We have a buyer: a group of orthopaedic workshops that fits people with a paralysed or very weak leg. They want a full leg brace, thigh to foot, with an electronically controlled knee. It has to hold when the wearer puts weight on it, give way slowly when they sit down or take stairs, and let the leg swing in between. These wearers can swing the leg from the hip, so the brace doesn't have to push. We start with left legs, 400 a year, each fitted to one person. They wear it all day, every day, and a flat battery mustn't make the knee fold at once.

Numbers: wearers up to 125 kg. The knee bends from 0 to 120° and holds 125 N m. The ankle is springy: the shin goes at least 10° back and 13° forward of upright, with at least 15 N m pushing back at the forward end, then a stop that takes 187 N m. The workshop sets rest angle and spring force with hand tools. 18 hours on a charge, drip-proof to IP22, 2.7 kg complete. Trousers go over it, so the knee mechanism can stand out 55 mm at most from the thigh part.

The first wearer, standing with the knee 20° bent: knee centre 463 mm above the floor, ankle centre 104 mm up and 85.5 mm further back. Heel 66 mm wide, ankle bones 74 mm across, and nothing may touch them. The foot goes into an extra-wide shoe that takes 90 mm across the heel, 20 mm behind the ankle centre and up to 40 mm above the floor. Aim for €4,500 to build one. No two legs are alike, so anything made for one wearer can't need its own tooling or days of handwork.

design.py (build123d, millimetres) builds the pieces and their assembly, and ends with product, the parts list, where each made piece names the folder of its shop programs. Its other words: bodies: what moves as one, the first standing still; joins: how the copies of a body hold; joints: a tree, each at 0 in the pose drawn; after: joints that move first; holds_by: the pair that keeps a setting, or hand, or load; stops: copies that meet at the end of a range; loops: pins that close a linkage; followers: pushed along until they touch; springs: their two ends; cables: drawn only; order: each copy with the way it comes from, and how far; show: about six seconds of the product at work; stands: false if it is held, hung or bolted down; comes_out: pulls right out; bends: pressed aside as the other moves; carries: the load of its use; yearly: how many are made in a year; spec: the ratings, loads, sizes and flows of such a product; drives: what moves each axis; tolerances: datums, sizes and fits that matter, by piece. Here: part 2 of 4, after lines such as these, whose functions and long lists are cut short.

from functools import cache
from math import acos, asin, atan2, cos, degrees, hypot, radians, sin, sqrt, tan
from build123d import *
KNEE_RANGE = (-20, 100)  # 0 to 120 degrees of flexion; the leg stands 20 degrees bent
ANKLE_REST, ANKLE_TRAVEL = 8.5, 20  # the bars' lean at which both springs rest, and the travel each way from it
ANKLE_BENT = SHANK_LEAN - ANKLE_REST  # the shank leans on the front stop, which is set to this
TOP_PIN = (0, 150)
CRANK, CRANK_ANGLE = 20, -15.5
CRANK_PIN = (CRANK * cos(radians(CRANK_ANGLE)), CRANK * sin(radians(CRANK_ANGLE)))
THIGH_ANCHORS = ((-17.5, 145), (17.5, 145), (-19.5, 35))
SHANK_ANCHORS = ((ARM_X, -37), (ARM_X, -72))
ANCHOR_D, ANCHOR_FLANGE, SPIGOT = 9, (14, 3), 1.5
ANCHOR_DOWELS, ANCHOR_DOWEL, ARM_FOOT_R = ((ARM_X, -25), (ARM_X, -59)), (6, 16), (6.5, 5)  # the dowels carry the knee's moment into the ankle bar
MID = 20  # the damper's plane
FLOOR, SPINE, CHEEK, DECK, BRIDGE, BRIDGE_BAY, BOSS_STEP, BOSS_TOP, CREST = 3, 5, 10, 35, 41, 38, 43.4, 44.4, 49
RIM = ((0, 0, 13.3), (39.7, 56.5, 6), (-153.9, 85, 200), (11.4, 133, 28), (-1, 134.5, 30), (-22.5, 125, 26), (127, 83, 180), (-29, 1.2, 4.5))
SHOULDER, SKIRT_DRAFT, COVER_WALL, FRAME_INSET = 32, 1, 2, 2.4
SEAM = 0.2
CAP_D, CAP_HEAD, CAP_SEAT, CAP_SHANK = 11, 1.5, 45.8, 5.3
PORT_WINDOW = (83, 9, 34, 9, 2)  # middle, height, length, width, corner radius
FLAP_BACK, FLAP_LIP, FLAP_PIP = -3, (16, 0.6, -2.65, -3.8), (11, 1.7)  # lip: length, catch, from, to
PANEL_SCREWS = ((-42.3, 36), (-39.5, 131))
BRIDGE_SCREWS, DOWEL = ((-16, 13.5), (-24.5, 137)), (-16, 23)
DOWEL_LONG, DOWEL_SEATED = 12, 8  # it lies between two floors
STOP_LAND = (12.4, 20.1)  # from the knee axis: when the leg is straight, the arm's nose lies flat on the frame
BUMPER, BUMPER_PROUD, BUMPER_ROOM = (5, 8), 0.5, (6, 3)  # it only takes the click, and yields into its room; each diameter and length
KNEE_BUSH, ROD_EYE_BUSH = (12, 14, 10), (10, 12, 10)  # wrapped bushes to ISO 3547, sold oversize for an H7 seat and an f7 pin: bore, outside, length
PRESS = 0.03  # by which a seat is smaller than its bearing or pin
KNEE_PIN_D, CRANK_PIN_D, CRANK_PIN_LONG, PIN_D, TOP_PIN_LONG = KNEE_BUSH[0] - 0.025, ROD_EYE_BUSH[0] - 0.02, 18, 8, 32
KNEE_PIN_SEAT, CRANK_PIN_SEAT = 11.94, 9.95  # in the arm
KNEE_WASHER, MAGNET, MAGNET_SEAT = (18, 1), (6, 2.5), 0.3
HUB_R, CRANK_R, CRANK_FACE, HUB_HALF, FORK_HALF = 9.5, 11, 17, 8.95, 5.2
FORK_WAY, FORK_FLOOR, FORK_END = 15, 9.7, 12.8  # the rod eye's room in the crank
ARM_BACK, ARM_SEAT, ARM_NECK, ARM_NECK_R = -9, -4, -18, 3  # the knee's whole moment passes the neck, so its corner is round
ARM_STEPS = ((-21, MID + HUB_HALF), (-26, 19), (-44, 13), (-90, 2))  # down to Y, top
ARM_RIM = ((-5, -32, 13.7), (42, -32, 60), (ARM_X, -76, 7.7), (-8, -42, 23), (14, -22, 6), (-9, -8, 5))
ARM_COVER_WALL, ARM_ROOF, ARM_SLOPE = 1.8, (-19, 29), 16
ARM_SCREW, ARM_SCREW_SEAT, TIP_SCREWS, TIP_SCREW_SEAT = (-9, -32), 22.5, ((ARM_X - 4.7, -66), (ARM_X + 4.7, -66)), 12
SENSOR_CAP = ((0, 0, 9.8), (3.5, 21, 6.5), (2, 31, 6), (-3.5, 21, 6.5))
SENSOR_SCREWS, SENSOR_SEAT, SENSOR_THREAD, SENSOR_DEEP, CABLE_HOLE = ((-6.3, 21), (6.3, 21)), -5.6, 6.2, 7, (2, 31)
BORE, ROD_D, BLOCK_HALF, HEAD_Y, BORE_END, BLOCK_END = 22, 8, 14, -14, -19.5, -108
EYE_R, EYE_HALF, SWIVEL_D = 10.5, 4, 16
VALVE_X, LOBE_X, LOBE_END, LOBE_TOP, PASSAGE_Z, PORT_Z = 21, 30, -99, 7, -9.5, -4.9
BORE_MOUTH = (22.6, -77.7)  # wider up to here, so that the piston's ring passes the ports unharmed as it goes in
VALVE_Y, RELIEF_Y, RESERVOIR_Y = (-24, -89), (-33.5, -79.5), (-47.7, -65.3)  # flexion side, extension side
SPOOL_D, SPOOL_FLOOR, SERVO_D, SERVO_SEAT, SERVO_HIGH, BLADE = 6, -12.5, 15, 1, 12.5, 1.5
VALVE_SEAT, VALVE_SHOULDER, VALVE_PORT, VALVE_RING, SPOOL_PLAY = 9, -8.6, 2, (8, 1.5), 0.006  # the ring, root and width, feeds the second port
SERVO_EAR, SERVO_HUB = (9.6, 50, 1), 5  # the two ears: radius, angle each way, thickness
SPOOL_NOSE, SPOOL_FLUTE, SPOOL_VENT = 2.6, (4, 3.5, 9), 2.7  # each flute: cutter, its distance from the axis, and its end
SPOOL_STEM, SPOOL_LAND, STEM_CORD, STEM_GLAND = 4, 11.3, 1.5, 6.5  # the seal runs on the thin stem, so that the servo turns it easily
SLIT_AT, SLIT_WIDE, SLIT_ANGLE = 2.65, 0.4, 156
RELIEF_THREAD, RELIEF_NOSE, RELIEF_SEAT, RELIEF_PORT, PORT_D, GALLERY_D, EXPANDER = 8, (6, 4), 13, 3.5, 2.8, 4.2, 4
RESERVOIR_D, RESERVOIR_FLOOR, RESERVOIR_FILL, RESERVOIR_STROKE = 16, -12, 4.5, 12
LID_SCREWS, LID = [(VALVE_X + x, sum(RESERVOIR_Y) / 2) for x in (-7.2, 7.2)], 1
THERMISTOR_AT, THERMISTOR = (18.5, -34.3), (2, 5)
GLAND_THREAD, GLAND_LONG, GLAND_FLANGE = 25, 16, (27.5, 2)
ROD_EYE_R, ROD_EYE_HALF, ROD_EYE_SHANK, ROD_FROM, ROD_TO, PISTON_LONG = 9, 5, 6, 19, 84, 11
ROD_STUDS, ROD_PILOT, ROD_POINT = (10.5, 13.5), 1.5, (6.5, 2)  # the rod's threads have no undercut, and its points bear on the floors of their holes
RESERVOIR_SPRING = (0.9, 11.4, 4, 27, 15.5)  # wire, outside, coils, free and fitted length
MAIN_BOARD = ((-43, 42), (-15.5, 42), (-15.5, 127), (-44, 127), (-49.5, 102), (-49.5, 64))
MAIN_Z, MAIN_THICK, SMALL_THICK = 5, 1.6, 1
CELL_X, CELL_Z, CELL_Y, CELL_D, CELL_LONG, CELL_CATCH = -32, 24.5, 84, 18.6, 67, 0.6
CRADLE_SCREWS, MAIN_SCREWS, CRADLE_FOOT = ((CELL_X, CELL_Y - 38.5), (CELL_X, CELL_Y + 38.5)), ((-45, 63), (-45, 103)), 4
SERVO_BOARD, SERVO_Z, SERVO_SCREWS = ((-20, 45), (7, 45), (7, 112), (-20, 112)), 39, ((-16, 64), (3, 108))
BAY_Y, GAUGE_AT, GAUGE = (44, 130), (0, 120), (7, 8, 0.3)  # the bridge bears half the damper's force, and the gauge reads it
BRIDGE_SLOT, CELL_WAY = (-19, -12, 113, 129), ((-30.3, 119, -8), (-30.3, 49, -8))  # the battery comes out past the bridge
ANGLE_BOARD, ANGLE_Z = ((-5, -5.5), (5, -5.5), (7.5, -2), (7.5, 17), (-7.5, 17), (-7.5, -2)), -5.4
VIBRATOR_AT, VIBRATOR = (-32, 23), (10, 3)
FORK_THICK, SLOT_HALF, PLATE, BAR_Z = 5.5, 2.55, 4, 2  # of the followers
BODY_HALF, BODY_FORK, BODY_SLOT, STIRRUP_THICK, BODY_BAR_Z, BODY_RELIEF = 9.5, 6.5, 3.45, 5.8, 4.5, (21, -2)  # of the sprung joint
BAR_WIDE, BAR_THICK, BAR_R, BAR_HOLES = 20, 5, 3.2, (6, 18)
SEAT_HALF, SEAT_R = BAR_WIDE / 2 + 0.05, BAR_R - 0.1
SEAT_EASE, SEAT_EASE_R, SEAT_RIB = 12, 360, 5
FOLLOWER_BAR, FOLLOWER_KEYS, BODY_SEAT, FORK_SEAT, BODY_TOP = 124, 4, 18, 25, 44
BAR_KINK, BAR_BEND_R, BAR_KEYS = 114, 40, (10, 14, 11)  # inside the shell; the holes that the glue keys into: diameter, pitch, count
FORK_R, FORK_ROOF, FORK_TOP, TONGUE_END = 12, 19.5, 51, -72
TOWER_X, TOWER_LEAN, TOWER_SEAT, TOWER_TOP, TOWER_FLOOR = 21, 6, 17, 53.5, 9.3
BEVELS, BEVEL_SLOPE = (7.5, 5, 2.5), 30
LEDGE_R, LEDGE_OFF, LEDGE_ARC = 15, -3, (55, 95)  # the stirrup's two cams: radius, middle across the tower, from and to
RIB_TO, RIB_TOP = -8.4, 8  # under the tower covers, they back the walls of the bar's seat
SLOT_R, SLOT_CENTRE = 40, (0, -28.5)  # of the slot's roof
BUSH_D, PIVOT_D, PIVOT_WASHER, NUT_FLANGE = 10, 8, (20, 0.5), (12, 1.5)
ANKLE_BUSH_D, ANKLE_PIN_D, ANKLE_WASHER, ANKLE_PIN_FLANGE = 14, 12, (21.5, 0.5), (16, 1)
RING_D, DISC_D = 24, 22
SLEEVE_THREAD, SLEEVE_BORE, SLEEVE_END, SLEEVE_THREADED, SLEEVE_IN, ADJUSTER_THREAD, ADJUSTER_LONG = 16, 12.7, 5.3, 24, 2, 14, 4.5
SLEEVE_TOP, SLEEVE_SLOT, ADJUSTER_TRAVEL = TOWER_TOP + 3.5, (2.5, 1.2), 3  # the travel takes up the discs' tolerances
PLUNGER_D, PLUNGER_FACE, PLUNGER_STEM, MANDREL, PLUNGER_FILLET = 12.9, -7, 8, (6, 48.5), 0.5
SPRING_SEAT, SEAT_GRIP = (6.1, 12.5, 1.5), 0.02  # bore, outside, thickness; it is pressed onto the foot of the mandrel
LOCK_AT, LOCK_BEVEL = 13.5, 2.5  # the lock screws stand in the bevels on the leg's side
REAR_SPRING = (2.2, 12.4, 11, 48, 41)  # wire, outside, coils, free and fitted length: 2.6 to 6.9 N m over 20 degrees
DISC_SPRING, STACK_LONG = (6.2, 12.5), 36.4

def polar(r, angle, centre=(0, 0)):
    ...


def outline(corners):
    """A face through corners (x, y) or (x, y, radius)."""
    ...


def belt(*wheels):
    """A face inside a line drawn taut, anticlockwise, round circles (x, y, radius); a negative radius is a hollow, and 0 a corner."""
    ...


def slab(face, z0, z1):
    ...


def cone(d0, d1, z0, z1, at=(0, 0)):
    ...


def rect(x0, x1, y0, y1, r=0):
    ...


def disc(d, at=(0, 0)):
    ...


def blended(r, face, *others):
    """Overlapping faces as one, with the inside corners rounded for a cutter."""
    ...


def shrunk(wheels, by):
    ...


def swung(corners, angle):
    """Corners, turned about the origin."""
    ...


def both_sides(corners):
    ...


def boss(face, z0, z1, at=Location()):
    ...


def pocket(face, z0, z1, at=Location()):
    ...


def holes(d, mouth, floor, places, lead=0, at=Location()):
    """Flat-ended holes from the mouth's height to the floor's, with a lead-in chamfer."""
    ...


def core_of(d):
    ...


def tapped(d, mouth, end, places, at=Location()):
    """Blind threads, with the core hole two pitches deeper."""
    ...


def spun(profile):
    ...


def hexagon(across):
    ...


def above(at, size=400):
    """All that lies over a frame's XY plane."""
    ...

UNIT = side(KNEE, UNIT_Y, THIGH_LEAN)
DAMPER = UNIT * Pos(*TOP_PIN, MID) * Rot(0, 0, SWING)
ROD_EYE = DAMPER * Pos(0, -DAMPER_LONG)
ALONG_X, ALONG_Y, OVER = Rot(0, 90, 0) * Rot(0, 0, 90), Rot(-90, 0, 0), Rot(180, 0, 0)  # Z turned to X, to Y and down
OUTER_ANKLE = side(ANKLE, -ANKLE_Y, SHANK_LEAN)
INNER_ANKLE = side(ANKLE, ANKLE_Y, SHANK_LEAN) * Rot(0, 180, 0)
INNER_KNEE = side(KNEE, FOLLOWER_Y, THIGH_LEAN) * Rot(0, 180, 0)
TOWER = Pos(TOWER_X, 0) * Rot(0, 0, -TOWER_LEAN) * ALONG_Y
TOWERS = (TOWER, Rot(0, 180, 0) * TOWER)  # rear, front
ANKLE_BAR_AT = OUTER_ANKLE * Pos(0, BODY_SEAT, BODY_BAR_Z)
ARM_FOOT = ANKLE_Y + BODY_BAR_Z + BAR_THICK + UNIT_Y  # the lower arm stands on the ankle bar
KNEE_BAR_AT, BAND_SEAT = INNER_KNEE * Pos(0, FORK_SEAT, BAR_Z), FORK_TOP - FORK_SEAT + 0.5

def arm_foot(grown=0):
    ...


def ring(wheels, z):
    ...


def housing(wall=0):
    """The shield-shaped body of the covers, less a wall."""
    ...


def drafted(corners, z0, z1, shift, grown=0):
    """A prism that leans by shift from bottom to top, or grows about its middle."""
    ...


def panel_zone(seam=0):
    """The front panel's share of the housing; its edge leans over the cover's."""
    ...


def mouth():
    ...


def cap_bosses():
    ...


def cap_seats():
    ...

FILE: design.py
def screw_holes():
    return [cone(4.4, 4.5, BOSS_TOP - 1, CREST, at) for at in ((0, 0), TOP_PIN)] + [cone(9, 9.3, BRIDGE - 1, CREST + 1, at) for at in THIGH_ANCHORS]


def make_knee_cover():
    with BuildPart() as cover:
        add(housing())
        add(housing(COVER_WALL), mode=Mode.SUBTRACT)
        add(cap_bosses())
        add([*cap_seats(), mouth()], mode=Mode.SUBTRACT)
        add([*screw_holes(), panel_zone(SEAM)], mode=Mode.SUBTRACT)
    return cover.part


def panel_bosses():
    return [cone(4.6, 5.6, FLOOR, CREST, at) & housing(COVER_WALL / 2) for at in PANEL_SCREWS]


def panel_pilots():
    return [cone(1.8, 1.5, FLOOR - 1, FLOOR + 16, at) for at in PANEL_SCREWS]


def port_frame():
    """On the front of the panel: Z points forward."""
    return Pos(RIM[6][0] - RIM[6][2], *PORT_WINDOW[:2]) * Rot(0, -90, 0) * Rot(0, 0, 90)


def port_shape(grown=0):
    long, wide, r = PORT_WINDOW[2:]
    return rect(-long / 2 - grown, long / 2 + grown, -wide / 2 - grown, wide / 2 + grown, r + grown)


def make_front_panel():
    with BuildPart() as panel:
        add(housing())
        add(housing(COVER_WALL), mode=Mode.SUBTRACT)
        add(panel_bosses())
        add(panel_zone(), mode=Mode.INTERSECT)
        add(panel_pilots(), mode=Mode.SUBTRACT)
        pocket(port_shape(), -4, 1, port_frame())  # for the charging socket, the button and the lights
    return panel.part


def make_port_flap():
    """Its lips catch behind the panel. The lights shine through it, its pip presses the button, and a nail lifts it by the rib."""
    edge, (long, catch, face, tip) = PORT_WINDOW[3] / 2, FLAP_LIP
    lip = outline([(edge - 1.2, face), (edge - 1.2, tip), (edge - 0.2, tip), (edge + catch, face - 0.2), (edge + catch, face)])
    with BuildPart() as flap:
        boss(port_shape(0.1), FLAP_BACK, 1)
        add(port_frame().inverse() * housing(), mode=Mode.INTERSECT)
        for turn in (0, 180):
            boss(lip, -long / 2, long / 2, Rot(0, 0, turn) * ALONG_X)
        boss(rect(-15.6, -14.4, -3, 3, 0.5), FLAP_BACK, -0.1)
        boss(disc(2, FLAP_PIP), FLAP_BACK - 0.35, FLAP_BACK)
    return flap.part


ARM_ROOF_AT = Pos(0, *ARM_ROOF) * Rot(ARM_SLOPE, 0, 0)


def on_roof(face, down):
    """A plan's outline, lifted onto the arm cover's sloping roof."""
    return (slab(face, -20, 60) & (Pos(0, 0, -down) * ARM_ROOF_AT * rect(-100, 100, -100, 100))).faces()[0].outer_wire()


@cache
def arm_body(inside=False):
    wall = ARM_COVER_WALL * inside
    wires = [ring(shrunk(ARM_RIM, wall), ARM_BACK + 1 - 0.01 * wall), on_roof(belt(*shrunk(ARM_RIM, wall + 0.8)), 4 + 0.3 * wall), on_roof(belt(*shrunk(ARM_RIM, wall + 2.9)), 0.3 * wall)]
    return Solid.make_loft(wires, ruled=True) - above(ARM_ROOF_AT * Pos(0, 0, -2.8)) if inside else Solid.make_loft(wires, ruled=True)


def arm_cover_cuts():
    """The open top end, the two panels beside the rib, the step of the tip, two seams, and the screws' seats."""
    top = drafted(((-40, ARM_ROOF[0] - 1.5), (40, ARM_ROOF[0] - 3.5), (40, 10), (-40, 10)), ARM_BACK, CREST, (0, -2.4))
    panels = (((-13, -24, 2), (-13, -43, 8), (-8, -51, 2), (-3.5, -51, 1), (-3.5, -24, 1)), ((0.5, -24.5, 1), (0.5, -51, 1), (7, -51, 2), (13.5, -26, 2)),
              ((-20, -62), (-20, -90), (20, -90), (20, -62)))
    sunk = [slab(outline(corners), 0, CREST) & above(ARM_ROOF_AT * Pos(0, 0, -1.3)) for corners in panels]
    seams = [slab(rect(-8, 7, -52, -50.5), 0, CREST) & above(ARM_ROOF_AT * Pos(0, 0, -1.2)), slab(rect(-20, 20, -75.6, -74.6), 0, CREST) & above(ARM_ROOF_AT * Pos(0, 0, -1.7))]
    seats = [cone(8, 8.4, ARM_SCREW_SEAT, CREST, ARM_SCREW), *(cone(4.9, 5.6, TIP_SCREW_SEAT, CREST, at) for at in TIP_SCREWS)]
    return [top, *sunk, *seams, *seats]


def arm_cover_bosses():
    roof, y = above(ARM_ROOF_AT * Pos(0, 0, -2)), TIP_SCREWS[0][1]
    rib = drafted(((-20, y - 2.7), (20, y - 2.7), (20, y + 2.7), (-20, y + 2.7)), ARM_STEPS[3][1], ARM_ROOF[1], (0, 0), 0.7)
    return [cone(9, 10, ARM_STEPS[2][1], CREST, ARM_SCREW) - roof, (rib & arm_body()) - roof]


def arm_cover_holes():
    return [cone(4.3, 4.5, ARM_STEPS[2][1], ARM_SCREW_SEAT, ARM_SCREW), *(cone(2.7, 2.9, ARM_STEPS[3][1], TIP_SCREW_SEAT, at) for at in TIP_SCREWS)]


def make_arm_cover():
    with BuildPart() as cover:
        add(arm_body())
        add(arm_body(True), mode=Mode.SUBTRACT)
        add(arm_cover_bosses())
        for cut in arm_cover_cuts() + arm_cover_holes():
            add(cut, mode=Mode.SUBTRACT)
    return cover.part


def make_pin_cap():
    with BuildPart() as cap:
        spun([(0, -CAP_SHANK), (3.2, -CAP_SHANK), (4, 0.4 - CAP_SHANK), (4, -1.1), (3.2, -1.1), (3.2, 0), (CAP_D, 0), (CAP_D, CAP_HEAD - 0.4), (CAP_D - 0.8, CAP_HEAD), (0, CAP_HEAD)])
        pocket(hexagon(2), 0, CAP_HEAD)
        holes(2, 0, -0.5, [(0, 0)])
    return cap.part


# ---- Knee unit: frame, bridge and arm

FLEXION_STOP = polar(CRANK, CRANK_ANGLE + KNEE_RANGE[1])[0] - CRANK_R
BUMPER_AT = Pos(-sum(STOP_LAND) / 2, 0, MID) * Rot(90, 0, 0)  # Z points out of the land
TOP_PIN_Z, YOKE, PIN_BOSS = 4, MID - EYE_HALF - 0.5, MID + EYE_HALF + 0.5
BUSH_Z = MID + HUB_HALF + 0.05 + KNEE_WASHER[1]
BUSH_SEAT, PIN_SEAT, DOWEL_SEAT, SWIVEL_SEAT = KNEE_BUSH[1], PIN_D - PRESS, 3.98, SWIVEL_D - PRESS
KNEE_PIN_LONG, DOWEL_ROOF = BUSH_Z + KNEE_BUSH[2], DECK - DOWEL_SEATED + DOWEL_LONG + 0.5


def make_frame():
    plate = belt((0, 0, 10.5), (16, 20.5, -5.5), (24, 29, 3), *shrunk(RIM[1:], FRAME_INSET))
    pillar = belt((-STOP_LAND[1] - 0.4, 2, 2), (-STOP_LAND[0], 1, 1), (FLEXION_STOP - 5, 19.5, 5), (FLEXION_STOP - 5, 26, 5), (*THIGH_ANCHORS[2], 5))
    cheek = belt((0, 0, 10.5), (6.5, 21.5, 4), (-12, 21.5, 4), (-19, 4, 3.5))
    post = belt((*THIGH_ANCHORS[0], 5), (*BRIDGE_SCREWS[1], 4))
    yoke = blended(5.2, belt((*THIGH_ANCHORS[1], 5), (*TOP_PIN, 7.5), (*THIGH_ANCHORS[0], 5)), post)
    with BuildPart() as frame:
        boss(plate, 0, FLOOR)
        boss(blended(5.2, belt((-4, 48, 4), (12, 48, 4), (*TOP_PIN, 6)), yoke), FLOOR, SPINE)
        boss(blended(5.2, cheek, pillar), FLOOR, CHEEK)
        boss(yoke, FLOOR, YOKE)
        for face in (pillar, post, disc(10, THIGH_ANCHORS[1])):
            boss(face, FLOOR, DECK)
        for at in CRADLE_SCREWS + MAIN_SCREWS:
            boss(disc(6, at), FLOOR, MAIN_Z)
        holes(VIBRATOR[0] + 0.4, FLOOR, FLOOR - 1, [VIBRATOR_AT])
        holes(BUSH_SEAT, CHEEK, 0, [(0, 0)], 0.4)
        holes(PIN_SEAT, YOKE, TOP_PIN_Z, [TOP_PIN], 0.4)
        holes(BUMPER[0], 0, BUMPER_PROUD - BUMPER[1], [(0, 0)], at=BUMPER_AT)
        holes(BUMPER_ROOM[0], 0, -BUMPER_ROOM[1], [(0, 0)], at=BUMPER_AT)
        holes(DOWEL_SEAT, DECK, DECK - DOWEL_SEATED, [DOWEL], 0.3)
        holes(3.8, DECK, DECK - DOWEL_SEATED - 1, [DOWEL])
        tapped(4, DECK, DECK - 8, BRIDGE_SCREWS)
        holes(5.5, DECK, 0, THIGH_ANCHORS)
        holes(2.5, MAIN_Z, 0, CRADLE_SCREWS + MAIN_SCREWS)
        holes(7, FLOOR, 0, [CABLE_HOLE])
        holes(2.4, FLOOR, 0, PANEL_SCREWS)
        holes(ANCHOR_D + 0.2, 0, SPIGOT, THIGH_ANCHORS)
        tapped(2.5, 0, SENSOR_THREAD, SENSOR_SCREWS)
    return frame.part


def make_bridge():
    plate = belt((0, 0, 9.2), (5, 24, 5), (18, 131, -8), (*THIGH_ANCHORS[1], 5), (*TOP_PIN, 7.5), (*THIGH_ANCHORS[0], 5), (*BRIDGE_SCREWS[1], 4.5),
                 *CELL_WAY, (*THIGH_ANCHORS[2], 5.5), (-14.5, 7, 5.5))
    with BuildPart() as bridge:
        boss(plate, DECK, BRIDGE)
        pocket(rect(-40, 30, *BAY_Y), BRIDGE_BAY, BRIDGE)
        for at in SERVO_SCREWS:
            boss(disc(5, at), BRIDGE_BAY, SERVO_Z)
        boss(disc(18.4), BUSH_Z, BOSS_STEP)
        boss(disc(15, TOP_PIN), PIN_BOSS, DECK)
        for at in ((0, 0), TOP_PIN):
            boss(disc(12, at), BRIDGE, BOSS_TOP)
        holes(BUSH_SEAT, BUSH_Z, BUSH_Z + KNEE_BUSH[2] + 0.4, [(0, 0)], 0.4)
        holes(PIN_D + 0.02, PIN_BOSS, TOP_PIN_Z + TOP_PIN_LONG + 0.8, [TOP_PIN], 0.4)
        holes(4, BOSS_TOP, DECK, [(0, 0), TOP_PIN])
        holes(4.02, DECK, DOWEL_ROOF, [DOWEL], 0.3)
        holes(4.5, BRIDGE, DECK, BRIDGE_SCREWS)
        holes(5.5, BRIDGE, DECK, THIGH_ANCHORS)
        holes(2, SERVO_Z, DECK, SERVO_SCREWS)
        pocket(rect(*BRIDGE_SLOT, 3.2), DECK, BRIDGE)
    return bridge.part


FORK_AT = Pos(*CRANK_PIN, MID) * Rot(0, 0, FORK_WAY) * ALONG_X
ARM_DOWEL_END = ARM_FOOT - BAR_THICK + ANCHOR_DOWEL[1] + 0.5


def make_lower_arm():
    nose = 180 - KNEE_RANGE[0]  # its upper face meets the frame when the leg is straight
    leg = shrunk(ARM_RIM, 3)
    plan = belt((*CRANK_PIN, CRANK_R), (0, 0, HUB_R), (*polar(3.2, nose - 90, polar(STOP_LAND[0], nose)), -3.2), (*polar(1, nose + 90, polar(STOP_LAND[1], nose)), 1), (-19.4, -17.5, -6),
                (-4.4, -33, 10.3), *leg[2:4], (22.4, -21.7, -5.2))
    with BuildPart() as arm:
        boss(plan, ARM_BACK, MID + HUB_HALF)
        pocket(outline([(ARM_NECK, ARM_BACK), (20, ARM_BACK), (20, MID - HUB_HALF), (ARM_NECK, MID - HUB_HALF, ARM_NECK_R)]), -40, 40, ALONG_X)
        boss(arm_foot(), ARM_FOOT, ARM_BACK)
        for (start, _), (end, top) in zip(ARM_STEPS, ARM_STEPS[1:]):
            pocket(rect(-40, 40, end, start), top, CREST)
        pocket(rect(-FORK_END, 30, -FORK_HALF, FORK_HALF, 3.1), -FORK_FLOOR, 20, FORK_AT)
        holes(CRANK_FACE, MID + HUB_HALF, MID + HUB_HALF - 0.5, [CRANK_PIN])
        holes(KNEE_PIN_SEAT, MID + HUB_HALF, 0, [(0, 0)], 0.4)
        holes(CRANK_PIN_SEAT, MID + HUB_HALF - 0.5, 0, [CRANK_PIN], 0.4)
        holes(5.5, ARM_SEAT, ARM_FOOT, SHANK_ANCHORS)
        holes(9.2, ARM_STEPS[2][1], ARM_SEAT, SHANK_ANCHORS)
        holes(ANCHOR_DOWEL[0] + 0.03, ARM_FOOT, ARM_DOWEL_END, ANCHOR_DOWELS, 0.3)
        holes(ANCHOR_DOWEL[0] - 0.1, ARM_FOOT, ARM_DOWEL_END + 0.5, ANCHOR_DOWELS)
        tapped(4, ARM_STEPS[2][1], ARM_STEPS[2][1] - 8, [ARM_SCREW])
        tapped(2.5, ARM_STEPS[3][1], ARM_STEPS[3][1] - 7, TIP_SCREWS)
    return arm.part


def make_knee_pin():
    d, long = KNEE_PIN_D, KNEE_PIN_LONG
    with BuildPart() as pin:
        spun([(0, 0), (d - 1, 0), (d, 0.5), (d, long - 0.5), (d - 1, long), (0, long)])
        holes(MAGNET[0] + 0.1, 0, MAGNET_SEAT, [(0, 0)])  # the magnet stands clear of the steel
    return pin.part


def make_crank_pin():
    d, long = CRANK_PIN_D, CRANK_PIN_LONG
    with BuildPart() as pin:
        spun([(0, 0), (d - 0.6, 0), (d, 0.6), (d, long - 0.6), (d - 0.6, long), (0, long)])
        holes(1, long, long - 2, [(0, 0)], 0.5)  # its centre hole
    return pin.part


def washer(bore, outside, thick):
    with BuildPart() as part:
        boss(disc(outside), 0, thick)
        holes(bore, thick, 0, [(0, 0)])
    return part.part


def make_knee_thrust_washer():
    return washer(KNEE_BUSH[0] + 0.25, *KNEE_WASHER)


def make_extension_bumper():
    with BuildPart() as bumper:
        boss(disc(BUMPER[0]), 0, BUMPER[1])
    return bumper.part

def make_sensor_cap():
    with BuildPart() as cap:
        boss(belt(*SENSOR_CAP), -SENSOR_DEEP, 0)
        pocket(belt(*shrunk(SENSOR_CAP, 1.6)), ANGLE_Z, 0)
        for at in SENSOR_SCREWS:
            boss(disc(6.6, at), ANGLE_Z, 0)
        holes(2.8, 0, -SENSOR_DEEP, SENSOR_SCREWS)
        holes(5, -SENSOR_DEEP, SENSOR_SEAT, SENSOR_SCREWS)
    return cap.part


def make_cell_cradle():
    """Origin under the cell's middle, on the main board."""
    z, r, half, reach = CELL_Z - MAIN_Z - MAIN_THICK, CELL_D / 2, CELL_LONG / 2, CRADLE_SCREWS[1][1] - CELL_Y
    axis = Pos(0, 0, z) * ALONG_Y
    with BuildPart() as cradle:
        boss(rect(-3.3, 3.3, -half, half), z - r - 1.8, z - r + 1)
        for way in (-1, 1):
            boss(disc(CELL_D + 3.4), *sorted((way * (half - 10), way * (half + 1.8))), axis)
            boss(belt((0, way * (half - 2), 3.3), (0, way * reach, 3.3)), 0, z - r + 1)
        pocket(rect(-20, 20, -50, 50), z + 4.2, z + 20)
        holes(CELL_D + 0.1, half + 0.2, -half - 0.2, [(0, 0)], at=axis)
        pocket(rect(CELL_CATCH - r, r - CELL_CATCH, -half - 0.2, half + 0.2), z, z + 5)
        pocket(rect(-2, 2, half, reach), z - 3, z + 5)
        holes(2.8, CRADLE_FOOT, 0, [(0, -reach), (0, reach)])
        pocket(rect(-5, 5, half + 2.2, 50), CRADLE_FOOT, z)
        pocket(rect(-5, 5, -50, -half - 2.2), CRADLE_FOOT, z)
    return cradle.part


def board(corners, thick, hole_d=0, places=()):
    with BuildPart() as part:
        boss(outline(corners), 0, thick)
        if places:
            holes(hole_d, thick, 0, places)
    return part.part


def make_main_board():
    return board(MAIN_BOARD, MAIN_THICK, 2.7, CRADLE_SCREWS + MAIN_SCREWS)


def make_servo_board():
    return board(SERVO_BOARD, SMALL_THICK, 2.2, SERVO_SCREWS)


def make_angle_encoder_board():
    return board(ANGLE_BOARD, SMALL_THICK)


# ---- Damper

BORE_AT = Pos(0, BLOCK_END) * Rot(90, 0, 0)  # Z points out of the cylinder's mouth
PORTS_AT = Pos(0, 0, PORT_Z) * ALONG_X  # X is the block's Y, and Z its X
GALLERY_AT = Pos(VALVE_X, 0, PASSAGE_Z) * ALONG_Y
PLUG_DEEP, PORT_END, GLAND_TAPPED = {4: 4.1, 5: 5.4, 8: 6.5}, 4, 8.5
BORE_STEPS = ((core_of(GLAND_THREAD), BLOCK_END + GLAND_TAPPED + 2), BORE_MOUTH, (BORE, BORE_END))  # each leads into the next at 30 degrees
RESERVOIRS = [(VALVE_X, y) for y in RESERVOIR_Y]
LINK_D, LINK_AT, LINK_Z = 12, (VALVE_X, RESERVOIR_Y[0] - 4.5), (RESERVOIR_FLOOR + 0.5, RESERVOIR_FLOOR + 3.5)  # the window between the reservoirs
SERVO_EARS = [polar(SERVO_EAR[0], way * SERVO_EAR[1]) for way in (1, -1)]
EAR_SCREWS = [(VALVE_X + x, y + valve) for valve in VALVE_Y for x, y in SERVO_EARS]
SERVO_POCKET, EAR_THREAD = SERVO_D + 0.04, 4.6


def make_cylinder_block():
    """The cylinder and the reservoirs are hard anodised with the block, and honed to size in the coat."""
    h, x = BLOCK_HALF, BLOCK_HALF - 1
    lower = outline([(-h, BLOCK_END, 1), (h, BLOCK_END, 1), (h, LOBE_END, 3.2), (LOBE_X, LOBE_END, 2), (LOBE_X, HEAD_Y, 2), (-h, HEAD_Y, 3)])
    upper = outline([(-h, BLOCK_END, 1), (x, BLOCK_END), (x, HEAD_Y), (-h, HEAD_Y, 3)])
    lug = belt((0, RESERVOIR_Y[0], 10), (0, RESERVOIR_Y[1], 10), (*RESERVOIRS[1], 10), (*RESERVOIRS[0], 10))
    eye = belt((0, 0, EYE_R), (-EYE_R, HEAD_Y - 2, 0), (EYE_R, HEAD_Y - 2, 0))
    valves, ports, reliefs = [(VALVE_X, y) for y in VALVE_Y], [(y, 0) for y in VALVE_Y], [(y, 0) for y in RELIEF_Y]
    with BuildPart() as block:
        boss(blended(3.2, lower, lug), -h, LOBE_TOP)
        boss(blended(3.2, upper, lug), LOBE_TOP, h)
        boss(blended(3.2, lower, eye), -EYE_HALF, EYE_HALF)
        holes(SWIVEL_SEAT, EYE_HALF, -EYE_HALF, [(0, 0)], 0.4)
        holes(GLAND_THREAD, 0, -GLAND_TAPPED, [(0, 0)], at=BORE_AT)
        for d, y in BORE_STEPS:
            holes(d, 0, BLOCK_END - y, [(0, 0)], at=BORE_AT)
        for (wide, y), (narrow, _) in zip(BORE_STEPS, BORE_STEPS[1:]):
            add(BORE_AT * Pos(0, 0, BLOCK_END - y) * cone(narrow, wide, (narrow - wide) / 2 / tan(radians(30)), 0), mode=Mode.SUBTRACT)
        holes(SERVO_POCKET, LOBE_TOP, SERVO_SEAT, valves, 0.3)
        holes(VALVE_SEAT, SERVO_SEAT, VALVE_SHOULDER, valves, 0.3)
        holes(SPOOL_D + 1, VALVE_SHOULDER, SPOOL_FLOOR, valves)
        tapped(2, LOBE_TOP, LOBE_TOP - EAR_THREAD, EAR_SCREWS)
        holes(THERMISTOR[0] + 0.1, LOBE_TOP, LOBE_TOP - THERMISTOR[1], [THERMISTOR_AT])
        holes(RESERVOIR_D, h, RESERVOIR_FLOOR, RESERVOIRS, 0.5)
        tapped(2.5, h, h - 6, LID_SCREWS)
        pocket(disc(LINK_D, LINK_AT), *LINK_Z)
        for end, reservoir, inward in zip((HEAD_Y, LOBE_END), RESERVOIR_Y, (-1, 1)):
            holes(GALLERY_D, end, reservoir, [(0, 0)], at=GALLERY_AT)
            holes(5, end, end + inward * PLUG_DEEP[5], [(0, 0)], at=GALLERY_AT)
        holes(PORT_D, LOBE_X, PORT_END, ports, at=PORTS_AT)
        holes(EXPANDER, LOBE_X, LOBE_X - PLUG_DEEP[EXPANDER], ports, at=PORTS_AT)
        holes(RELIEF_PORT, LOBE_X, PORT_END, reliefs, at=PORTS_AT)
        holes(RELIEF_THREAD, LOBE_X, LOBE_X - PLUG_DEEP[RELIEF_THREAD], reliefs, at=PORTS_AT)
        holes(core_of(RELIEF_THREAD), LOBE_X, RELIEF_SEAT + RELIEF_NOSE[1], reliefs, at=PORTS_AT)
        holes(RELIEF_NOSE[0], RELIEF_SEAT + RELIEF_NOSE[1], RELIEF_SEAT, reliefs, 0.5, PORTS_AT)
    return block.part


SEAL_GROOVE, GLAND_GROOVE = (17.1, 2.2), (19.2, 2.65)  # root and width, for a glide ring to ISO 7425-1 and an O-ring 19 x 2
BAND_GROOVE = (19, 4.15)
PISTON_D, PISTON_SEAL_Z, BAND_Z = BORE - 0.15, 7, 1
PISTON_CROWN = (18, PISTON_LONG + 8)  # the rod's hole is blind, so no oil passes along it, and its floor bears the damper's force
PISTON_KEY, GLAND_KEY = 6.5, 8.7  # radii of the holes for a pin spanner
GLAND_RING_Z, ROD_SEAL_Z, ROD_SEAL, WIPER, KEEPER = 12, 8, (14, 4), (12, 2.5), 3
GLAND_D, GLAND_RELIEF, KEEPER_D = BORE_MOUTH[0] - 0.05, GLAND_THREAD - 1.6, ROD_SEAL[0] + 0.04
WIPER_LIP, WIPER_Z = 10.6, 0.8 - GLAND_FLANGE[1]


def groove(d, root, z, wide):
    pocket(disc(d + 2) - disc(root), z, z + wide)


def rod_seat(mouth, way, stud, at=Location()):
    """A pilot and a blind thread for an end of the rod."""
    holes(ROD_D + 0.1, mouth, mouth + way * ROD_PILOT, [(0, 0)], at=at)
    tapped(ROD_D, mouth, mouth + way * (stud - ROD_POINT[1]), [(0, 0)], at)


def make_piston():
    d, (crown, top) = PISTON_D, PISTON_CROWN
    with BuildPart() as piston:
        spun([(0, 0), (d - 0.6, 0), (d, 0.3), (d, PISTON_LONG - 0.3), (d - 0.6, PISTON_LONG), (crown, PISTON_LONG), (crown, top - 0.3), (crown - 0.6, top), (0, top)])
        rod_seat(0, 1, ROD_STUDS[1])
        groove(d, SEAL_GROOVE[0], PISTON_SEAL_Z, SEAL_GROOVE[1])
        groove(d, BAND_GROOVE[0], BAND_Z, BAND_GROOVE[1])
        holes(2.5, top, top - 3, [(-PISTON_KEY, 0), (PISTON_KEY, 0)])
    return piston.part


def rod_end(z, way, stud):
    """From the tip inward: point, thread, and the ground shank."""
    (point, long), tip, run_out = ROD_POINT, z + way * stud, z + way * ROD_PILOT / 2
    return [(point - 0.4, tip), (point, tip - way * 0.2), (point, tip - way * long), (ROD_D, tip - way * (long + 0.75)), (ROD_D, run_out), (ROD_D - 0.05, run_out)]


def make_piston_rod():
    eye, piston = rod_end(0, -1, ROD_STUDS[0]), rod_end(ROD_TO - ROD_FROM, 1, ROD_STUDS[1])
    with BuildPart() as piston_rod:
        spun([(0, eye[0][1]), *eye, *piston[::-1], (0, piston[0][1])])
    return piston_rod.part


def make_rod_eye():
    s = ROD_EYE_SHANK
    with BuildPart() as eye:
        boss(belt((0, 0, ROD_EYE_R), (s + 4, 8.5, -4), (s - 0.5, ROD_FROM - 0.5, 0.5), (0.5 - s, ROD_FROM - 0.5, 0.5), (-s - 4, 8.5, -4)), -ROD_EYE_HALF, ROD_EYE_HALF)
        holes(ROD_EYE_BUSH[1], ROD_EYE_HALF, -ROD_EYE_HALF, [(0, 0)], 0.3)
        rod_seat(ROD_FROM, -1, ROD_STUDS[0], ALONG_Y)
    return eye.part


def make_gland():
    """Z is 0 under the flange, and points into the cylinder."""
    (flange, thick), d, bore = GLAND_FLANGE, GLAND_D, ROD_D + 0.03
    with BuildPart() as gland:
        spun([(bore, -thick), (flange - 0.8, -thick), (flange, 0.4 - thick), (flange, 0), (GLAND_RELIEF, 0), (GLAND_RELIEF, 2), (GLAND_THREAD, 2), (GLAND_THREAD, 7), (d, 8.5),
              (d, GLAND_LONG - 0.5), (d - 1, GLAND_LONG), (bore, GLAND_LONG)])
        groove(d, GLAND_GROOVE[0], GLAND_RING_Z, GLAND_GROOVE[1])
        holes(ROD_SEAL[0], GLAND_LONG, ROD_SEAL_Z, [(0, 0)], 0.4)
        holes(WIPER_LIP, -thick, WIPER_Z, [(0, 0)])
        holes(WIPER[0], WIPER_Z, WIPER_Z + WIPER[1], [(0, 0)])
        holes(2.5, -thick, 3 - thick, [(-GLAND_KEY, 0), (GLAND_KEY, 0)])
    return gland.part


def make_seal_keeper():
    d = KEEPER_D
    with BuildPart() as keeper:
        spun([(ROD_D + 1, 0), (d - 0.6, 0), (d, 0.3), (d, KEEPER - 0.3), (d - 0.6, KEEPER), (ROD_D + 1, KEEPER)])
    return keeper.part


STEM_END, BLADE_HIGH, SPOOL_PORT_Z = SERVO_SEAT - SPOOL_FLOOR + 0.2, 2, PORT_Z - SPOOL_FLOOR
SPOOL_FIT, SPOOL_LONG, SPOOL_SHOULDER = SPOOL_D - SPOOL_PLAY, STEM_END + BLADE_HIGH, VALVE_SHOULDER - SPOOL_FLOOR
VALVE_LONG, VALVE_LAND = SERVO_SEAT - VALVE_SHOULDER, SPOOL_LAND - SPOOL_SHOULDER


def make_valve_sleeve():
    """Its two ports lie opposite each other, so the spool turns freely under load."""
    d, (root, wide), port = VALVE_SEAT + PRESS, VALVE_RING, PORT_Z - VALVE_SHOULDER
    with BuildPart() as sleeve:
        spun([(SPOOL_D, 0), (d - 0.6, 0), (d, 0.3), (d, VALVE_LONG), (SPOOL_D, VALVE_LONG)])
        groove(d, root, port - wide / 2, wide)
        holes(STEM_GLAND, VALVE_LONG, VALVE_LAND, [(0, 0)], 0.3)
        holes(VALVE_PORT, d, -d, [(0, 0)], at=Pos(0, 0, port) * ALONG_X)
    return sleeve.part


def make_valve_spool():
    """Open, two flutes join the ports to the gallery. From 54 degrees only the slits pass oil, and from 72 the ports are shut."""
    d, nose, (flute, off, flute_to) = SPOOL_FIT, SPOOL_NOSE, SPOOL_FLUTE
    with BuildPart() as spool:
        spun([(0, 0), (nose - 0.6, 0), (nose, 0.3), (nose, SPOOL_SHOULDER), (d - 0.4, SPOOL_SHOULDER), (d, SPOOL_SHOULDER + 0.2), (d, SPOOL_LAND), (SPOOL_STEM, SPOOL_LAND),
              (SPOOL_STEM, SPOOL_LONG - 0.3), (SPOOL_STEM - 0.6, SPOOL_LONG), (0, SPOOL_LONG)])
        for turn in (0, 180):
            pocket(disc(flute, (off, 0)), 0, flute_to, Rot(0, 0, turn))
            pocket(rect(BLADE / 2, d, -d, d), STEM_END, SPOOL_LONG, Rot(0, 0, turn))
            pocket(rect(SLIT_AT, d, -d, d), SPOOL_PORT_Z - SLIT_WIDE / 2, SPOOL_PORT_Z + SLIT_WIDE / 2, Rot(0, 0, turn + SLIT_ANGLE))
        pocket(rect(SPOOL_VENT, d, -d, d), flute_to, SPOOL_LAND)  # keeps the ring at the reservoir's pressure
    return spool.part


RESERVOIR_NOSE, RESERVOIR_RING_Z, RESERVOIR_CUP, RESERVOIR_GROOVE, SETTING_THREAD = 3.5, 1.5, (12, 2.5), (13.5, 2), 3.5
RESERVOIR_LONG = BLOCK_HALF - RESERVOIR_FLOOR - RESERVOIR_NOSE - RESERVOIR_STROKE


def make_reservoir_piston():
    """While the damper is filled, an M3 setting screw through the lid holds it at its height."""
    d, (cup, floor) = RESERVOIR_D - 0.1, RESERVOIR_CUP
    with BuildPart() as piston:
        spun([(0, -RESERVOIR_NOSE), (6, -RESERVOIR_NOSE), (6, 0), (d - 0.6, 0), (d, 0.3), (d, RESERVOIR_LONG - 0.3), (d - 0.6, RESERVOIR_LONG), (cup, RESERVOIR_LONG), (cup, floor), (0, floor)])
        groove(d, RESERVOIR_GROOVE[0], RESERVOIR_RING_Z, RESERVOIR_GROOVE[1])
        tapped(3, floor, floor - SETTING_THREAD, [(0, 0)])
    return piston.part


def coil(wire, outside, coils, free, fitted):
    return washer(outside - 2 * wire, outside, fitted)


def make_reservoir_spring():
    return coil(*RESERVOIR_SPRING)


def make_reservoir_lid():
    with BuildPart() as lid:
        boss(belt(*((*at, 9.8) for at in RESERVOIRS)), 0, LID)
        holes(2.7, LID, 0, LID_SCREWS)
        holes(3.4, LID, 0, RESERVOIRS)
    return lid.part


# ---- Ankle and followers

NECK_X = 12


def on_tower(across, along):
    return polar(across, -TOWER_LEAN, polar(along, 90 - TOWER_LEAN, (TOWER_X, 0)))


BODY_EDGE = (on_tower(BODY_HALF, TOWER_SEAT), on_tower(BODY_HALF, -5), (24, -13.5), (13, -18))


LEDGE_CENTRE = on_tower(LEDGE_OFF, PLUNGER_FACE - LEDGE_R)
SLEEVE_FLOOR, GUIDE_END = SLEEVE_END - SLEEVE_IN, PLUNGER_FACE - SLEEVE_IN - 1
LOCK_FACE = (2 * BODY_HALF - LOCK_BEVEL) / sqrt(2)
LOCKS = [tower * Pos(0, 0, LOCK_AT) * Rot(0, 0, turn) * Rot(0, 90, 0) for tower, turn in zip(TOWERS, (45, -45))]  # Z points out of the sleeve's middle


def lift(angle):
    """How far a cam lifts its plunger when the ankle turns from rest."""
    return swung([LEDGE_CENTRE], TOWER_LEAN + angle)[0][1] - swung([LEDGE_CENTRE], TOWER_LEAN)[0][1]


def bar_seat(start, top, floor, thick):
    pocket(rect(-SEAT_HALF, SEAT_HALF, start, top + 10, SEAT_R), floor, thick)
    holes(4, thick, -thick, [(0, start + y) for y in BAR_HOLES])


def seat_groove(way):
    """The middle line of the groove along one wall of the body's seat, from the corner to beyond the mouth."""
    start, bend = ((way * (SEAT_HALF - SEAT_R), y, BODY_BAR_Z) for y in (BODY_SEAT + SEAT_R, BODY_TOP - SEAT_EASE))
    with BuildLine() as line:
        Line(start, bend)
        JernArc(bend, (0, 1), SEAT_EASE_R, -way * degrees((SEAT_EASE + 2 * SEAT_R) / SEAT_EASE_R))
    return line.wire()


def make_ankle_body():
    edge, inner = [(*BODY_EDGE[3], 12), (*BODY_EDGE[2], 2), (*BODY_EDGE[1], 2), BODY_EDGE[0]], -BODY_HALF - 0.2
    rib_end = on_tower(RIB_TO, (BODY_TOP - on_tower(RIB_TO, 0)[1]) / cos(radians(TOWER_LEAN)))
    with BuildPart() as body:
        boss(outline(both_sides([*edge, (*on_tower(RIB_TO, TOWER_SEAT), 3.1), rib_end])), -BODY_HALF, RIB_TOP)
        boss(outline(both_sides([*edge, (*on_tower(inner, TOWER_SEAT), 3.1), (NECK_X, BODY_TOP)])), RIB_TOP, BODY_HALF)
        pocket(outline(both_sides([on_tower(inner, -25), on_tower(inner, TOWER_SEAT), on_tower(20, TOWER_SEAT), on_tower(20, TOWER_TOP)])), -BODY_HALF, -BODY_FORK)
        pocket(rect(-30, 30, BODY_RELIEF[0], BODY_TOP - SEAT_RIB), -BODY_HALF, BODY_RELIEF[1])
        for way in (1, -1):
            for a, b, wide in zip(BODY_EDGE, BODY_EDGE[1:], BEVELS):
                a, b = ((way * x, y) for x, y in (a, b)[::way])
                edge = Pos(*a, BODY_HALF) * Rot(0, 0, degrees(atan2(b[1] - a[1], b[0] - a[0]))) * Pos(0, -wide) * Rot(-BEVEL_SLOPE, 0, 0)
                add(edge * Solid.make_box(70, 20, 10, Plane((-25, -1, 0))), mode=Mode.SUBTRACT)
        pocket(disc(2 * SLOT_R, SLOT_CENTRE), -BODY_SLOT, BODY_SLOT)
        bar_seat(BODY_SEAT, BODY_TOP, BODY_BAR_Z, BODY_HALF)
        for path in (seat_groove(1), seat_groove(-1)):
            section = Pos(path @ 0) * Rot(90, 0, 0) * belt((0, 0, SEAT_R), (0, BODY_HALF, SEAT_R))
            sweep(section, path, mode=Mode.SUBTRACT)
            with Locations(path @ 0):
                Sphere(SEAT_R, mode=Mode.SUBTRACT)
        holes(RING_D + 0.1, BODY_HALF, BODY_FORK, [(0, 0)])
        holes(ANKLE_PIN_D, -BODY_FORK, BODY_FORK, [(0, 0)], 0.3)
        for tower, lock in zip(TOWERS, LOCKS):
            holes(SLEEVE_THREAD + 0.5, TOWER_SEAT + 10, TOWER_SEAT, [(0, 0)], at=tower)
            tapped(SLEEVE_THREAD, TOWER_SEAT, SLEEVE_FLOOR, [(0, 0)], tower)
            holes(PLUNGER_D + 0.1, SLEEVE_FLOOR, GUIDE_END, [(0, 0)], at=tower)
            pocket(rect(-30, 30, -5, 5), LOCK_FACE, LOCK_FACE + 5, lock)
            holes(3, LOCK_FACE, 0, [(0, 0)], at=lock)
    return body.part


def make_follower_fork():
    with BuildPart() as fork:
        boss(belt((0, 0, FORK_R), (FORK_R - 1, FORK_TOP - 1, 1), (1 - FORK_R, FORK_TOP - 1, 1)), -FORK_THICK, FORK_THICK)
        pocket(rect(-20, 20, -20, FORK_ROOF), -SLOT_HALF, SLOT_HALF)
        bar_seat(FORK_SEAT, FORK_TOP, BAR_Z, FORK_THICK)
        holes(PIVOT_D, -FORK_THICK, FORK_THICK, [(0, 0)], 0.3)
    return fork.part


def make_follower_tongue():
    half = BAR_WIDE / 2
    with BuildPart() as tongue:
        boss(outline(both_sides([(half, TONGUE_END, 5), (half, half, half)])), -PLATE / 2, PLATE / 2)
        holes(BUSH_D, PLATE / 2, -PLATE / 2, [(0, 0)], 0.3)
    return tongue.part


def bar_countersinks(at=Location()):
    with Locations(*(at * Pos(0, y, BAR_THICK) for y in BAR_HOLES)):
        CounterSinkHole(4.5 / 2, 9 / 2, BAR_THICK, 90)


def on_bar(places):
    """Places of the knee unit, in the ankle bar's frame."""
    return [tuple((ANKLE_BAR_AT.inverse() * UNIT * Pos(*at)).position)[:2] for at in places]


def ankle_bar_plan(grown=0):
    """Straight out of the ankle joint, forward past the calf straps' roots, and up along the lower arm."""
    half, (low, top) = BAR_WIDE / 2 + grown, on_bar([SHANK_ANCHORS[1], ANCHOR_DOWELS[0]])
    lean, back = (degrees(atan2(b[1] - a[1], b[0] - a[0])) for a, b in (((0, BAR_KINK), low), (low, top)))
    rear, front = ([(way * half, -grown, BAR_R), (*polar(way * half / cos(radians(lean - 90) / 2), (lean - 90) / 2, (0, BAR_KINK)), BAR_BEND_R),
                    (*polar(way * half / cos(radians(lean - back) / 2), (lean + back) / 2 - 90, low), BAR_BEND_R - 25),
                    (*polar(way * half, back - 90, polar(half - 1.5, back, top)), half - 2)] for way in (1, -1))
    return outline([*rear, *front[::-1]])


def make_ankle_bar():
    (d, pitch, count), (x, y) = BAR_KEYS, on_bar(SHANK_ANCHORS)[1]
    with BuildPart() as part:
        boss(ankle_bar_plan(), 0, BAR_THICK)
        bar_countersinks()
        holes(d, BAR_THICK, 0, [polar(pitch * (k + 1), degrees(atan2(y - BAR_KINK, x)), (0, BAR_KINK)) for k in range(count)])
        holes(5, BAR_THICK, 0, on_bar(SHANK_ANCHORS))
        holes(ANCHOR_DOWEL[0] - 0.02, BAR_THICK, 0, on_bar(ANCHOR_DOWELS), 0.3)
    return part.part


def make_follower_bar():
    with BuildPart() as part:
        boss(rect(-BAR_WIDE / 2, BAR_WIDE / 2, 0, FOLLOWER_BAR, BAR_R), 0, BAR_THICK)
        bar_countersinks()
        holes(BAR_KEYS[0], BAR_THICK, 0, [(0, FOLLOWER_BAR - BAR_WIDE / 2 - BAR_KEYS[1] * k) for k in range(FOLLOWER_KEYS)])
    return part.part


BUSH_HALF, ANKLE_BUSH_HALF, BUSH_PRESS = PLATE / 2 + PIVOT_WASHER[1], STIRRUP_THICK / 2 + ANKLE_WASHER[1], 0.03


def bush(pin, seat, half):
    d, bore = seat + BUSH_PRESS, pin + 0.03
    with BuildPart() as part:
        spun([(bore, -half), (d - 0.6, -half), (d, 0.3 - half), (d, half - 0.3), (d - 0.6, half), (bore, half)])
    return part.part


def make_pivot_bush():
    return bush(PIVOT_D, BUSH_D, BUSH_HALF)


def make_ankle_bush():
    return bush(ANKLE_PIN_D, ANKLE_BUSH_D, ANKLE_BUSH_HALF)


def make_pivot_washer():
    return washer(BUSH_D + 0.25, *PIVOT_WASHER)


def make_ankle_washer():
    return washer(ANKLE_BUSH_D + 0.25, *ANKLE_WASHER)


NUT_LONG, ANKLE_PIN_LONG = 2 * FORK_THICK - 0.05, 2 * BODY_FORK - 0.05


def pivot_pin(bore, long, flange, thick):
    d = bore - 0.02
    with BuildPart() as pin:
        spun([(4, -thick), (flange - 0.8, -thick), (flange, 0.4 - thick), (flange, 0), (d, 0), (d, long - 0.4), (d - 0.8, long), (4, long)])
        pocket(hexagon(4), -thick, 2.5 - thick)
    return pin.part


def make_bearing_nut():
    return pivot_pin(PIVOT_D, NUT_LONG, *NUT_FLANGE)


def make_ankle_pin():
    return pivot_pin(ANKLE_PIN_D, ANKLE_PIN_LONG, *ANKLE_PIN_FLANGE)


def make_pivot_disc():
    thick = BODY_HALF - BODY_FORK
    with BuildPart() as part:
        spun([(4.5, 0), (DISC_D, 0), (DISC_D, thick), (15, thick), (14, thick + 0.5), (9, thick + 0.5), (4.5, thick - 1.75)])
    return part.part


def make_pivot_ring():
    return washer(DISC_D + 0.1, RING_D, BODY_HALF - BODY_FORK)


SPRING_FOOT = TOWER_FLOOR + SPRING_SEAT[2]
SPRING_TOPS = (SPRING_FOOT + REAR_SPRING[4], SPRING_FOOT + STACK_LONG)
SLEEVE_TAPPED, STEM_GUIDE = min(SPRING_TOPS) - ADJUSTER_TRAVEL, PLUNGER_STEM + 0.1
LIFTED, STROKES = (0, lift(ANKLE_BENT)), (lift(ANKLE_TRAVEL), lift(ANKLE_BENT))  # of the rear and the front plunger: as they stand, and to their stops


def key_slot(top):
    wide, deep = SLEEVE_SLOT
    pocket(rect(-SLEEVE_THREAD, SLEEVE_THREAD, -wide / 2, wide / 2), top - deep, top)


def make_spring_sleeve():
    """Z runs along the tower. Its lip holds the spring's seat against the preload."""
    d, lead = SLEEVE_THREAD, PLUNGER_FILLET + 0.1
    with BuildPart() as sleeve:
        spun([(STEM_GUIDE, SLEEVE_END + lead), (STEM_GUIDE + 2 * lead, SLEEVE_END), (d - 1.2, SLEEVE_END), (d, SLEEVE_END + 0.6), (d, SLEEVE_TOP - 2), (d - 1.2, SLEEVE_TOP),
              (SLEEVE_BORE, SLEEVE_TOP), (SLEEVE_BORE, TOWER_FLOOR), (STEM_GUIDE, TOWER_FLOOR)])
        tapped(ADJUSTER_THREAD, SLEEVE_TOP, SLEEVE_TAPPED, [(0, 0)])
        key_slot(SLEEVE_TOP)
    return sleeve.part


def make_spring_adjuster():
    """Screwed in, it raises the spring's preload. The plunger's mandrel passes through it."""
    d, bore = ADJUSTER_THREAD, MANDREL[0] + 0.3
    with BuildPart() as adjuster:
        spun([(bore, -ADJUSTER_LONG), (d - 1.2, -ADJUSTER_LONG), (d, 0.6 - ADJUSTER_LONG), (d, -0.6), (d - 1.2, 0), (bore, 0)])
        key_slot(0)
    return adjuster.part


def plunger(stroke):
    """The length of its head sets the stroke. Its mandrel guides the spring."""
    d, head, r, (mandrel, top), seat = PLUNGER_D, SLEEVE_END - stroke, PLUNGER_FILLET, MANDREL, SPRING_SEAT[0] + SEAT_GRIP
    profile = [(0, PLUNGER_FACE), (d - 0.6, PLUNGER_FACE), (d, PLUNGER_FACE + 0.3), (d, head - 0.3), (d - 0.6, head), (PLUNGER_STEM, head, r), (PLUNGER_STEM, TOWER_FLOOR),
               (seat, TOWER_FLOOR, r), (seat, SPRING_FOOT - 0.2), (mandrel, SPRING_FOOT), (mandrel, top - 0.5), (mandrel - 1, top), (0, top)]
    with BuildPart() as part:
        revolve(Plane.XZ * outline([(across / 2, *rest) for across, *rest in profile]), Axis.Z)
        holes(1, top, top - 2, [(0, 0)], 0.5)  # its centre hole
    return part.part


def make_rear_plunger():
    return plunger(STROKES[0])


def make_front_plunger():
    return plunger(STROKES[1])


def make_spring_seat():
    bore, outside, thick = SPRING_SEAT
    with BuildPart() as seat:
        spun([(bore + 2 * PLUNGER_FILLET, 0), (outside, 0), (outside, thick), (bore, thick), (bore, PLUNGER_FILLET)])
    return seat.part


def make_rear_spring():
    return coil(*REAR_SPRING)


def make_tower_cover():
    """In the ankle's frame, on the rear tower; it straddles the body's rib, and carries on the body's bevel."""
    r, gap, flat = BODY_HALF, RIB_TOP + 0.2, BODY_HALF - BEVELS[0]
    edge = r - BEVELS[0] * tan(radians(BEVEL_SLOPE))
    web = outline([(*on_tower(-r, TOWER_SEAT), 3.3), on_tower(0, TOWER_SEAT), on_tower(0, TOWER_TOP), on_tower(0.4 - r, TOWER_TOP), (*on_tower(-r - 0.3, 46.5), 6), (NECK_X + 0.25, BODY_TOP)])
    with BuildPart() as cover:
        boss(web, -r, r)
        boss(outline([(-0.01, -r), (flat, -r), (r, -edge, 3), (r, edge, 3), (flat, r), (-0.01, r)]), TOWER_SEAT, TOWER_TOP, TOWER)
        holes(SLEEVE_THREAD + 0.3, TOWER_TOP, 0, [(0, 0)], at=TOWER)
        pocket(rect(-20, 0, -gap, gap), 0, 48, TOWER)
    return cover.part




def screw(d, length, head, socket):
    """Head: corners (diameter, z) from the shank up."""
    top = head[-1][1]
    with BuildPart() as part:
        spun([(0, -length), (0.8 * d, -length), (d, 0.12 * d - length), *head, (0, top)])
        pocket(hexagon(socket), top - 0.4 * d, top)
    return part.part


def cap_screw(d, length):
    head, socket = {2: (3.8, 1.5), 2.5: (4.5, 2), 5: (8.5, 4)}[d]
    return screw(d, length, [(d, 0), (head, 0), (head, 0.9 * d), (head - 0.16 * d, d)], socket)


def button_screw(d, length):
    head, high = 1.9 * d, 0.55 * d
    return screw(d, length, [(d, 0), (head, 0), (head, 0.15 * high), (0.88 * head, 0.48 * high), (0.68 * head, 0.82 * high), (0.45 * head, high)], {2.5: 1.5, 4: 2.5, 5: 3}[d])


def sunk_screw(d, length):
    return screw(d, length, [(d, -0.62 * d), (2.24 * d, 0)], 2.5)


def set_screw(d, length):
    return screw(d, length, [(d, 0)], d / 2)


def make_fill_screw():
    return screw(5, 4, [(5, 0), (8, 0), (8, 1.8), (7.2, 2.2)], 2.5)


def make_tapping_screw():
    with BuildPart() as part:
        spun([(0, -9.5), (0.4, -9.5), (2.2, -7.7), (2.2, 0), (4.2, 0), (4.2, 1), (2.8, 1.8), (0, 1.8)])
    return part.part


def dowel(d, length):
    with BuildPart() as pin:
        spun([(0, 0), (d - 0.6, 0), (d, 0.6), (d, length - 0.6), (d - 0.6, length), (0, length)])
    return pin.part


def diamond_pin(d, length, seated):
    """Relieved along Y above its seat, so that it only keeps the part from turning about the round pin."""
    land = 0.2 * d
    with BuildPart() as pin:
        add(dowel(d, length))
        for turn in (0, 180):
            pocket(outline([(d / 2, land - 0.2), (d, d), (-d, d), (-d / 2, land - 0.2), (0, 0.42 * d)]), seated, length, Rot(0, 0, turn))
    return pin.part


def wrapped_bush(bore, outside, long):
    with BuildPart() as part:
        spun([(bore + 0.02, 0), (outside - 0.4, 0), (outside, 0.6), (outside, long - 0.6), (outside - 0.4, long), (bore + 0.02, long)])
    return part.part


def make_lock_screw():
    with BuildPart() as part:
        add(Pos(0, 0, 4) * set_screw(3, 3.3))
        boss(disc(1.4), 0, 0.7)
    return part.part


def o_ring(bore, cord):
    with BuildPart() as part:
        Torus((bore + cord) / 2, cord / 2)
    return part.part


def puck(d, high):
    with BuildPart() as part:
        boss(disc(d), 0, high)
    return part.part


def make_swivel_ball():
    with BuildPart() as ball:
        Sphere(6.5)
        Cylinder(SWIVEL_D / 2, 2 * EYE_HALF, mode=Mode.INTERSECT)
        holes(PIN_D, EYE_HALF, -EYE_HALF, [(0, 0)])
    return ball.part


def make_swivel_race():
    with BuildPart() as race:
        Cylinder(SWIVEL_D / 2, 5)
        Sphere(6.52, mode=Mode.SUBTRACT)
    return race.part


def make_rod_seal():
    outside, high = ROD_SEAL
    with BuildPart() as seal:
        spun([(ROD_D, 0), (outside, 0), (outside, high), (outside - 1.2, high), (outside - 2.4, 2), (ROD_D + 2.4, 2), (ROD_D + 1.2, high), (ROD_D, high)])
    return seal.part


def make_piston_seal():
    """The glide ring and the O-ring under it, which is drawn free: the groove's root squeezes it by 0.35."""
    ring, cord = 1, 1.8
    with BuildPart() as seal:
        add(washer(BORE - 2 * ring - 0.2, BORE, SEAL_GROOVE[1] - 0.2))
        add(Pos(0, 0, SEAL_GROOVE[1] / 2 - 0.1) * o_ring(BORE - 2 * ring - 2 * cord, cord))
    return seal.part


def make_servo():
    """Its two ears fit the block one way only, so the encoder's zero always lies on the port."""
    ear = LOBE_TOP - SERVO_SEAT
    with BuildPart() as case:
        boss(disc(SERVO_D), 0, SERVO_HIGH)
        for at in SERVO_EARS:
            boss(belt((0, 0, 5), (*at, 2.2)), ear, ear + SERVO_EAR[2])
        holes(2.2, ear + SERVO_EAR[2], ear, SERVO_EARS)
        holes(SERVO_HUB + 0.06, 0, 3.55, [(0, 0)])
    return case.part


def make_servo_shaft():
    with BuildPart() as hub:
        boss(disc(SERVO_HUB), 0.3, 3.5)
        pocket(rect(-BLADE / 2 - 0.03, BLADE / 2 + 0.03, -SERVO_HUB, SERVO_HUB), 0, 2.5)
    return hub.part


def make_strain_gauge():
    wide, long, thick = GAUGE
    with BuildPart() as gauge:
        boss(rect(-wide / 2, wide / 2, -long / 2, long / 2), 0, thick)
    return gauge.part


def make_port_plug():
    """Its ball is driven in, and spreads the sleeve's ribs into the wall."""
    with BuildPart() as plug:
        boss(disc(EXPANDER), 0, EXPANDER)
        holes(EXPANDER - 0.8, EXPANDER, EXPANDER - 0.5, [(0, 0)])
    return plug.part


def make_relief_valve():
    """Its nose seals on the chamber's port, and its waist lies in the gallery. Oil passes freely into the chamber, and out of it only over the set pressure."""
    d, (nose, long), top = RELIEF_THREAD, RELIEF_NOSE, LOBE_X - RELIEF_SEAT
    with BuildPart() as valve:
        spun([(0, 0), (nose - 0.6, 0), (nose - 0.03, 0.3), (nose - 0.03, long), (5, long), (5, top - 5.5), (d - 1.2, top - 5.5), (d, top - 4.9), (d, top), (0, top)])
        pocket(hexagon(4), top - 2.5, top)
        holes(3, 0, 2, [(0, 0)])
    return valve.part


# ---- Places

FOLLOWERS = (INNER_ANKLE, INNER_KNEE)
BAR_PLACES = (ANKLE_BAR_AT, INNER_ANKLE * Pos(0, FORK_SEAT, BAR_Z), KNEE_BAR_AT)
TOWER_PLACES = [OUTER_ANKLE * tower for tower in TOWERS]
PLUNGER_PLACES = [at * Pos(0, 0, up) for at, up in zip(TOWER_PLACES, LIFTED)]

ROD_AT = ROD_EYE * ALONG_Y
PISTON_AT = ROD_AT * Pos(0, 0, ROD_TO)
GLAND_AT = DAMPER * Pos(0, BLOCK_END) * ALONG_Y
VALVES = [DAMPER * Pos(VALVE_X, y) for y in VALVE_Y]
RESERVOIR_PLACES = [DAMPER * Pos(*at, RESERVOIR_FLOOR + RESERVOIR_NOSE + RESERVOIR_FILL) for at in RESERVOIRS]
THERMISTOR_Z = LOBE_TOP - THERMISTOR[1]

if __name__ == "__main__":
    pivot_bush, pivot_washer, ankle_washer, nut, cap = make_pivot_bush(), make_pivot_washer(), make_ankle_washer(), make_bearing_nut(), make_pin_cap()
